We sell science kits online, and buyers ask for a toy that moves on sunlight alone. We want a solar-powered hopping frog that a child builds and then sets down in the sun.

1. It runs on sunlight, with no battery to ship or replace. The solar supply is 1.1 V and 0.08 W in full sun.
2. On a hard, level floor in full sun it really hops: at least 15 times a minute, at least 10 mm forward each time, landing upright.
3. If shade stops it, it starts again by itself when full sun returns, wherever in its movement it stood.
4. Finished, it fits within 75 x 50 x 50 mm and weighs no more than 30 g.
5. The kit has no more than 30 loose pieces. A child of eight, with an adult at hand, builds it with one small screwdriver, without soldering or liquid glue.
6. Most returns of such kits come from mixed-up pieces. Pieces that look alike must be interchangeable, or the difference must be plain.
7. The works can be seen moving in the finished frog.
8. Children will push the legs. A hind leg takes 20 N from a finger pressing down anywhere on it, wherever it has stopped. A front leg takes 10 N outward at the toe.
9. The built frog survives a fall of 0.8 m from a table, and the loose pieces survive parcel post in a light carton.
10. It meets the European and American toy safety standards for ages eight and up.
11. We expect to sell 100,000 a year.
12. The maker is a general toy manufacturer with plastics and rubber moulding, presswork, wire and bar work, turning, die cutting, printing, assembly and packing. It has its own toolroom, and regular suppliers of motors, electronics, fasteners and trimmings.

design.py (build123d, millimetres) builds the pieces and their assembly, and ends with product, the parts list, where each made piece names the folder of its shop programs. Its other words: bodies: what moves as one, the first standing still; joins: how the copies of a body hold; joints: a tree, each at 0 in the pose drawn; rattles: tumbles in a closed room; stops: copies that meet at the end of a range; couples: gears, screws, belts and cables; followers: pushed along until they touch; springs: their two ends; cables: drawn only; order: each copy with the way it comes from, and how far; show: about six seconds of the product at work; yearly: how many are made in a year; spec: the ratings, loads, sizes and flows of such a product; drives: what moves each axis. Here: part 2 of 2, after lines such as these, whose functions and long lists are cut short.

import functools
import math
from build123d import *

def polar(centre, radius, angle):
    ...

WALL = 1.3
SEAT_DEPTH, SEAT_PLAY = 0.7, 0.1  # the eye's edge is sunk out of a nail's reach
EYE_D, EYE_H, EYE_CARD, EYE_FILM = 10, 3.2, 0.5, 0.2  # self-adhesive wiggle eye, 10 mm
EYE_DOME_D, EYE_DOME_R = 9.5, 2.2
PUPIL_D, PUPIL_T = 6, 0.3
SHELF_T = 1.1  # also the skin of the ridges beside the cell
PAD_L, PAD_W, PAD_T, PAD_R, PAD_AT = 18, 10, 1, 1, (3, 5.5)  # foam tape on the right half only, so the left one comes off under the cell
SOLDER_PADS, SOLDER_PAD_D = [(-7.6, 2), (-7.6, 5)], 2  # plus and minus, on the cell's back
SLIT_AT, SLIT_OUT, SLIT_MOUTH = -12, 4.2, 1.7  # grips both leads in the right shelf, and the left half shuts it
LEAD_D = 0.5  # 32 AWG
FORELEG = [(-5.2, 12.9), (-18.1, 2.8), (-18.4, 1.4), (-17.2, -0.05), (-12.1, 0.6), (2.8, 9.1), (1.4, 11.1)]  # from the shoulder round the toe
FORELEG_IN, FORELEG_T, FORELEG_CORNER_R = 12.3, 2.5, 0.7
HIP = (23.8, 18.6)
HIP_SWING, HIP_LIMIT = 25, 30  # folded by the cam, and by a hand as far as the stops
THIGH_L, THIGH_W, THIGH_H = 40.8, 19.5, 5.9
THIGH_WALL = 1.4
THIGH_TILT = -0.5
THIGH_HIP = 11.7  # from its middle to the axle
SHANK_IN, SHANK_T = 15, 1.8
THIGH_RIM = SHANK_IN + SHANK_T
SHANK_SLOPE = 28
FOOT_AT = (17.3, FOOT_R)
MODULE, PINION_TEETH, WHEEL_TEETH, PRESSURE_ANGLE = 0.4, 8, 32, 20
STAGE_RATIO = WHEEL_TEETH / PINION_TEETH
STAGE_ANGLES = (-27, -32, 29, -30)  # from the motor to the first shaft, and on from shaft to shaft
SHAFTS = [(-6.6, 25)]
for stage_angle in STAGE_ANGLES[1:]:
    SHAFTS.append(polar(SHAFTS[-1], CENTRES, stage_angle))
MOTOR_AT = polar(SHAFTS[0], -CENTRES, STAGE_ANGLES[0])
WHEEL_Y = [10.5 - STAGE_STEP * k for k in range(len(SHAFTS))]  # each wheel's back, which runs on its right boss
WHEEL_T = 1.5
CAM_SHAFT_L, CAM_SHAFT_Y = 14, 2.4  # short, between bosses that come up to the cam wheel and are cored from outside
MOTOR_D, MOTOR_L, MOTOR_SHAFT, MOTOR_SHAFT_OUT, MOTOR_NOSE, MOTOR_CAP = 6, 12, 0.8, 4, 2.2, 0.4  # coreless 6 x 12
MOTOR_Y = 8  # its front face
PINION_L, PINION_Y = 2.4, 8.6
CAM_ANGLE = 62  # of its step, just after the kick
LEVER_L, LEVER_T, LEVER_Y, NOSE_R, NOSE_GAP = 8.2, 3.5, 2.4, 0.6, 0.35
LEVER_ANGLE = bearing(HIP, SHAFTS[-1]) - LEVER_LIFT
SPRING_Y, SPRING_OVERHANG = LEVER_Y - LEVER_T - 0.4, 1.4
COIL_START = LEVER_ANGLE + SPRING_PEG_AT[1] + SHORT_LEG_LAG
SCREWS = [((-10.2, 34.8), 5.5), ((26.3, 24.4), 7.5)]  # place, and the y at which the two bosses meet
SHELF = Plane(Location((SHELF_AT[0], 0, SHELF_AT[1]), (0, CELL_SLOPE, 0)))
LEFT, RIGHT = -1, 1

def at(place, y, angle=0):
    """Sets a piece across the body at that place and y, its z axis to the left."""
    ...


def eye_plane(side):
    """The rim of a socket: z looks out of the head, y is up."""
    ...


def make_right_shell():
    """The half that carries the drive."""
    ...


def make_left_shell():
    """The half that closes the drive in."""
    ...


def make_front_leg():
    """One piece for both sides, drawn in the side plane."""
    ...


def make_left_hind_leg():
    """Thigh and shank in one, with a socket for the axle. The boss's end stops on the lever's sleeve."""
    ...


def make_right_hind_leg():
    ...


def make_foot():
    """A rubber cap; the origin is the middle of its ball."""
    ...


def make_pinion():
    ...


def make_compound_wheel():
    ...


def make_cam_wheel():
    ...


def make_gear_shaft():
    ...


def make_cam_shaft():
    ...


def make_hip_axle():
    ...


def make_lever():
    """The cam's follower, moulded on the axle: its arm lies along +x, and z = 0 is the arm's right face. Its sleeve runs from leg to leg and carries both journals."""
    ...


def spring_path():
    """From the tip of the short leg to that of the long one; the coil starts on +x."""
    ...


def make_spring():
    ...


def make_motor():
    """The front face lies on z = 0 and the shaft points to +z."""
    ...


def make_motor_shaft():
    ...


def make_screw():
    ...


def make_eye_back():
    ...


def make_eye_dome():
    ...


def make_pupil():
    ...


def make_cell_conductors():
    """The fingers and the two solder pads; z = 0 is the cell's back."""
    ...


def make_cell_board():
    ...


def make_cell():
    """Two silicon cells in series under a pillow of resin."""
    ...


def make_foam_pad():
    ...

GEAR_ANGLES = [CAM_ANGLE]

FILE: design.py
for stage_angle in reversed(STAGE_ANGLES):
    GEAR_ANGLES.insert(0, (stage_angle + (stage_angle + 180 - GEAR_ANGLES[0]) * STAGE_RATIO - 180 / PINION_TEETH) % (360 / PINION_TEETH))

MOTOR_PLACE = at(MOTOR_AT, MOTOR_Y, STAGE_ANGLES[0] + 90) * Rot(180, 0, 0)
SPRING_PLACE = at(HIP, SPRING_Y, COIL_START)
CELL_PLACE = SHELF.location * Pos(0, 0, PAD_T)
EYE_PLACES = [eye_plane(side).location * Pos(0, 0, -SEAT_DEPTH) for side in (LEFT, RIGHT)]
PUPIL_DROP = (EYE_DOME_D - PUPIL_D) / 2 - EYE_FILM

if __name__ == "__main__":
    front_leg, foot = make_front_leg(), make_foot()
    wheel, shaft, screw = make_compound_wheel(), make_gear_shaft(), make_screw()
    eye_back, eye_dome, pupil = make_eye_back(), make_eye_dome(), make_pupil()
    sides = (LEFT, RIGHT)
    assembly = Compound(children=[
        Location() * make_right_shell(),  # Right shell-1
        Location() * make_left_shell(),  # Left shell-1
        *[at((0, 0), side * (FORELEG_IN + FORELEG_T / 2)) * front_leg for side in sides],  # Front leg
        at(HIP, -THIGH_RIM, THIGH_TILT) * make_left_hind_leg(),  # Left hind leg-1
        at(HIP, THIGH_RIM, THIGH_TILT) * make_right_hind_leg(),  # Right hind leg-1
        *[at(FOOT_AT, side * (SHANK_IN + SHANK_T / 2), SHANK_SLOPE) * Rot(0, 90, 0) * foot for side in sides],  # Foot
        at(HIP, 0, THIGH_TILT) * make_hip_axle(),  # Hip axle-1
        at(HIP, LEVER_Y, LEVER_ANGLE) * make_lever(),  # Lever-1
        SPRING_PLACE * make_spring(),  # Spring-1
        *[at(place, 0) * shaft for place in SHAFTS[:-1]],  # Gear shaft
        at(SHAFTS[-1], CAM_SHAFT_Y) * make_cam_shaft(),  # Cam shaft-1
        *[at(place, y, angle) * wheel for place, y, angle in zip(SHAFTS[:-1], WHEEL_Y, GEAR_ANGLES[1:])],  # Compound wheel
        at(SHAFTS[-1], WHEEL_Y[-1], CAM_ANGLE) * make_cam_wheel(),  # Cam wheel-1
        MOTOR_PLACE * make_motor(),  # Motor-1
        MOTOR_PLACE * make_motor_shaft(),  # Motor shaft-1
        at(MOTOR_AT, PINION_Y + PINION_L, GEAR_ANGLES[0]) * make_pinion(),  # Pinion-1
        *[at(place, y + WALL) * Rot(180, 0, 0) * screw for place, y in SCREWS],  # Screw
        SHELF.location * Pos(PAD_AT) * make_foam_pad(),  # Foam pad-1
        CELL_PLACE * make_cell_board(),  # Cell board-1
        CELL_PLACE * make_cell(),  # Cell-1
        CELL_PLACE * make_cell_conductors(),  # Cell conductors-1
        *[place * eye_back for place in EYE_PLACES],  # Eye back
        *[place * Pos(0, 0, EYE_CARD) * eye_dome for place in EYE_PLACES],  # Eye dome
        *[place * Pos(0, -PUPIL_DROP, EYE_CARD) * pupil for place in EYE_PLACES],  # Pupil
    ])


def point(place, y):
    return [place[0], y, place[1]]


def lead(k):
    """From a terminal in the motor's cap, back beside the can between the front screw's boss and the first spacer, up through the slit and along under the cell to a solder pad."""
    start = (MOTOR_PLACE * Pos((2 * k - 1) * MOTOR_D / 5, 0, MOTOR_CAP - MOTOR_L)).position
    lane = polar(MOTOR_AT, MOTOR_D, 20 - 8 * k)
    slit = SHELF.from_local_coords((SLIT_AT, SLIT_OUT - (1.5 - k) * LEAD_D, -SHELF_T / 2))
    end = (CELL_PLACE * Pos(*SOLDER_PADS[k], -LEAD_D / 2)).position
    return [["frame", list(start), [0, -1, 0]], ["frame", point(lane, start.Y), [0, 1, 0]], ["frame", list(slit), list(SHELF.z_dir)], ["frame", list(end), list(SHELF.x_dir)]]


def hinge(name, place, y):
    return {"name": name, "type": "hinge", "on": "frame", "moves": name, "at": point(place, y), "axis": [0, -1, 0]}


GREEN = "#2fb344 translucent plastic"
MOTOR = "coreless motor 6 x 12, shaft 0.8, 1.2 V 10 mA, 7700 rpm"
CELL = "small solar panel 1.1 V 75 mA, 28.4 x 22.6 x 2.5, epoxy"
EYE = "self-adhesive wiggle eye 10 mm"
FROM_LEFT, FROM_RIGHT = [0, -1, 0], [0, 1, 0]
SHELLS, HIND_LEGS = ["Left shell-1", "Right shell-1"], ["Left hind leg-1", "Right hind leg-1"]
GEAR_SHAFTS = ["Gear shaft-1", "Gear shaft-2", "Gear shaft-3", "Cam shaft-1"]
TRAIN = [("rotor", "Pinion-1"), ("wheel 1", "Compound wheel-1"), ("wheel 2", "Compound wheel-2"), ("wheel 3", "Compound wheel-3"), ("cam", "Cam wheel-1")]
SPRING_TIPS = [list((SPRING_PLACE * Pos(spring_path() @ end)).position) for end in (0, 1)]

product = {
    "name": "Solar powered hopping frog toy",
    "yearly": 100000,
    "pieces": {
        "Right shell": {"folder": "right_shell", "material": "PC", "finish": GREEN},
        "Left shell": {"folder": "left_shell", "material": "PC", "finish": GREEN},
        "Front leg": {"folder": "front_leg", "material": "PC", "finish": GREEN},
        "Left hind leg": {"folder": "left_hind_leg", "material": "PC", "finish": GREEN},
        "Right hind leg": {"folder": "right_hind_leg", "material": "PC", "finish": GREEN},
        "Foot": {"folder": "foot", "material": "silicone", "finish": "#d3dfc8 translucent rubber"},
        "Hip axle": {"folder": "hip_axle", "material": "steel C45", "finish": "nickel"},
        "Lever": {"folder": "lever", "material": "PA6 GF30", "finish": "white plastic"},
        "Spring": {"folder": "spring", "material": "stainless spring steel 301", "finish": "stainless steel"},
        "Gear shaft": {"folder": "gear_shaft", "material": "steel C45", "finish": "nickel"},
        "Cam shaft": {"folder": "cam_shaft", "material": "steel C45", "finish": "nickel"},
        "Compound wheel": {"folder": "compound_wheel", "material": "PA6", "finish": "yellow plastic"},
        "Cam wheel": {"folder": "cam_wheel", "material": "acetal (POM)", "finish": "white plastic"},
        "Pinion": {"folder": "pinion", "material": "acetal (POM)", "finish": "white plastic"},
        "Foam pad": {"folder": "foam_pad", "material": "foam", "finish": "white foam"},
        "Motor": {"bought": MOTOR, "material": "steel, nickel plated", "finish": "nickel", "grams": 1.33},
        "Motor shaft": {"bought": MOTOR, "material": "stainless steel", "finish": "steel", "grams": 0.07},
        "Screw": {"bought": "TAPPING 2x6"},
        "Cell board": {"bought": CELL, "material": "copper-clad laminate", "finish": "#b9826f plastic", "grams": 1.2},
        "Cell": {"bought": CELL, "material": "silicon under epoxy", "finish": "#302c32 plastic", "grams": 1.1},
        "Cell conductors": {"bought": CELL, "material": "tinned copper", "finish": "tinned", "grams": 0.03},
        "Eye back": {"bought": EYE, "material": "PVC", "finish": "white plastic", "grams": 0.05},
        "Eye dome": {"bought": EYE, "material": "PET", "finish": "clear", "grams": 0.04},
        "Pupil": {"bought": EYE, "material": "PVC", "finish": "black plastic", "grams": 0.01, "rattles": True},
    },
    "bodies": {
        "frame": ["Right shell-1"],
        "rotor": ["Motor shaft-1", "Pinion-1"],
        **{name: [copy] for name, copy in TRAIN[1:]},
        "hind legs": ["Hip axle-1", "Lever-1", *HIND_LEGS, "Foot-1", "Foot-2"],
    },
    "joins": [
        ["Motor-1", "Right shell-1", "press"],
        ["Pinion-1", "Motor shaft-1", "press"],
        ["Front leg-1", "Left shell-1", "snap"],
        ["Front leg-2", "Right shell-1", "snap"],
        ["Lever-1", "Hip axle-1", "overmould"],
        *[[copy, "Hip axle-1", "press"] for copy in HIND_LEGS],
        *[[f"Foot-{k + 1}", copy, "press"] for k, copy in enumerate(HIND_LEGS)],
        *[["Foam pad-1", copy, "glue"] for copy in ("Right shell-1", "Cell board-1")],
        ["Eye back-1", "Left shell-1", "glue"],
        ["Eye back-2", "Right shell-1", "glue"],
    ],
    "joints": [
        hinge("rotor", MOTOR_AT, MOTOR_Y),
        *[hinge(name, place, y - WHEEL_T) for (name, _), place, y in zip(TRAIN[1:], SHAFTS, WHEEL_Y)],
        {"name": "hip", "type": "hinge", "on": "frame", "moves": "hind legs", "at": point(HIP, 0), "axis": [0, 1, 0], "range": [0, HIP_LIMIT]},
    ],
    "couples": [{"follows": fast, "drive": slow, "ratio": -STAGE_RATIO, "between": [pinion, wheel]} for (fast, pinion), (slow, wheel) in reversed(list(zip(TRAIN, TRAIN[1:])))],
    "followers": [{"joint": "hip", "between": ["Lever-1", "Cam wheel-1"], "toward": -1}],
    "stops": [{"joint": "hip", "at": end, "between": [leg, shell]} for end in (0, HIP_LIMIT) for leg, shell in zip(HIND_LEGS, SHELLS)],
    "springs": [{"copy": "Spring-1", "from": ["hind legs", SPRING_TIPS[0]], "to": ["frame", SPRING_TIPS[1]]}],
    # At 1.2 mN m an ampere, 256 to 1 and 90 % a mesh, the cam gets 2 mN m from the motor's rated 10 mA, and 9 mN m when its 23 ohms stall on the cell's 1.1 V.
    # The spring asks 1.5 mN m over a turn, and 3 at the top of the ramp. The cam turns one way only: backward, its step stalls the motor.
    "drives": [{"joint": "cam", "by": ["Motor-1", "Motor shaft-1"], "rated": 0.002, "peak": 0.009, "speed": 180}],
    # One rail: the solar cell, 1.1 V and 75 mA in full sun. The red lead runs from its plus pad to the motor, the black one back to its minus pad.
    # There is no driver, switch, brake or sensor: shade stops the frog.
    "cables": [{"d": LEAD_D, "finish": colour, "through": lead(k)} for k, colour in enumerate(("red plastic", "black plastic"))],
    "order": [
        {"put": ["Right shell-1"]},
        {"put": GEAR_SHAFTS, "from": FROM_LEFT, "travel": 30},
        *[{"put": [copy], "from": FROM_LEFT, "travel": 30} for _, copy in TRAIN[1:]],
        {"put": ["Foam pad-1"], "from": list(SHELF.z_dir), "travel": 12},
        # Motor and cell come soldered together and go in at once, one in each hand; the leads are then pushed into their slit
        {"group": "motor", "steps": [{"put": ["Motor-1", "Motor shaft-1"]}, {"put": ["Pinion-1"], "from": FROM_RIGHT, "travel": 8}]},
        {"put": ["@motor"], "from": FROM_LEFT, "travel": 30},
        {"put": ["Cell board-1", "Cell-1", "Cell conductors-1"], "from": list(SHELF.z_dir), "travel": 12},
        {"group": "hip", "steps": [{"put": ["Hip axle-1"]}, {"put": ["Lever-1"], "from": FROM_LEFT, "travel": 36}]},
        {"put": ["@hip"], "from": FROM_LEFT, "travel": 40},
        {"put": ["Spring-1"], "from": FROM_LEFT, "travel": 24},  # it goes on slack, and its long leg is then pushed over the post's ramp
        {"put": ["Left shell-1"], "from": FROM_LEFT, "travel": 30},
        {"put": ["Screw-1", "Screw-2"], "from": FROM_RIGHT, "travel": 24},
        *[step for n, side, leg in zip((1, 2), (LEFT, RIGHT), HIND_LEGS) for step in (
            {"put": [f"Front leg-{n}"], "from": [0, 0, -1], "travel": 12},
            {"group": f"leg {n}", "steps": [{"put": [leg]}, {"put": [f"Foot-{n}"], "from": point(polar((0, 0), -1, SHANK_SLOPE), 0), "travel": 10}]},
            {"put": [f"@leg {n}"], "from": [0, side, 0], "travel": 10},
            {"put": [f"Eye back-{n}", f"Eye dome-{n}", f"Pupil-{n}"], "from": list(eye_plane(side).z_dir), "travel": 10},
        )],
    ],
    "show": [{"move": {"cam": 1080}, "seconds": 6, "steady": True}],
    "spec": {"size": [65.3, 45.3, 43.7], "grams": 25, "volts": 1.1, "watts": 0.08, "loads": [
        {"on": "Left hind leg-1", "newtons": 20, "way": [0, 0, -1], "at": point(polar(HIP, THIGH_HIP + THIGH_L / 2 - THIGH_WALL, 180), -THIGH_RIM)},  # a finger on the thigh's tip
        {"on": "Front leg-1", "newtons": 10, "way": FROM_LEFT, "at": point(FORELEG[2], -FORELEG_IN)},  # the front legs spread by hand
    ]},
}
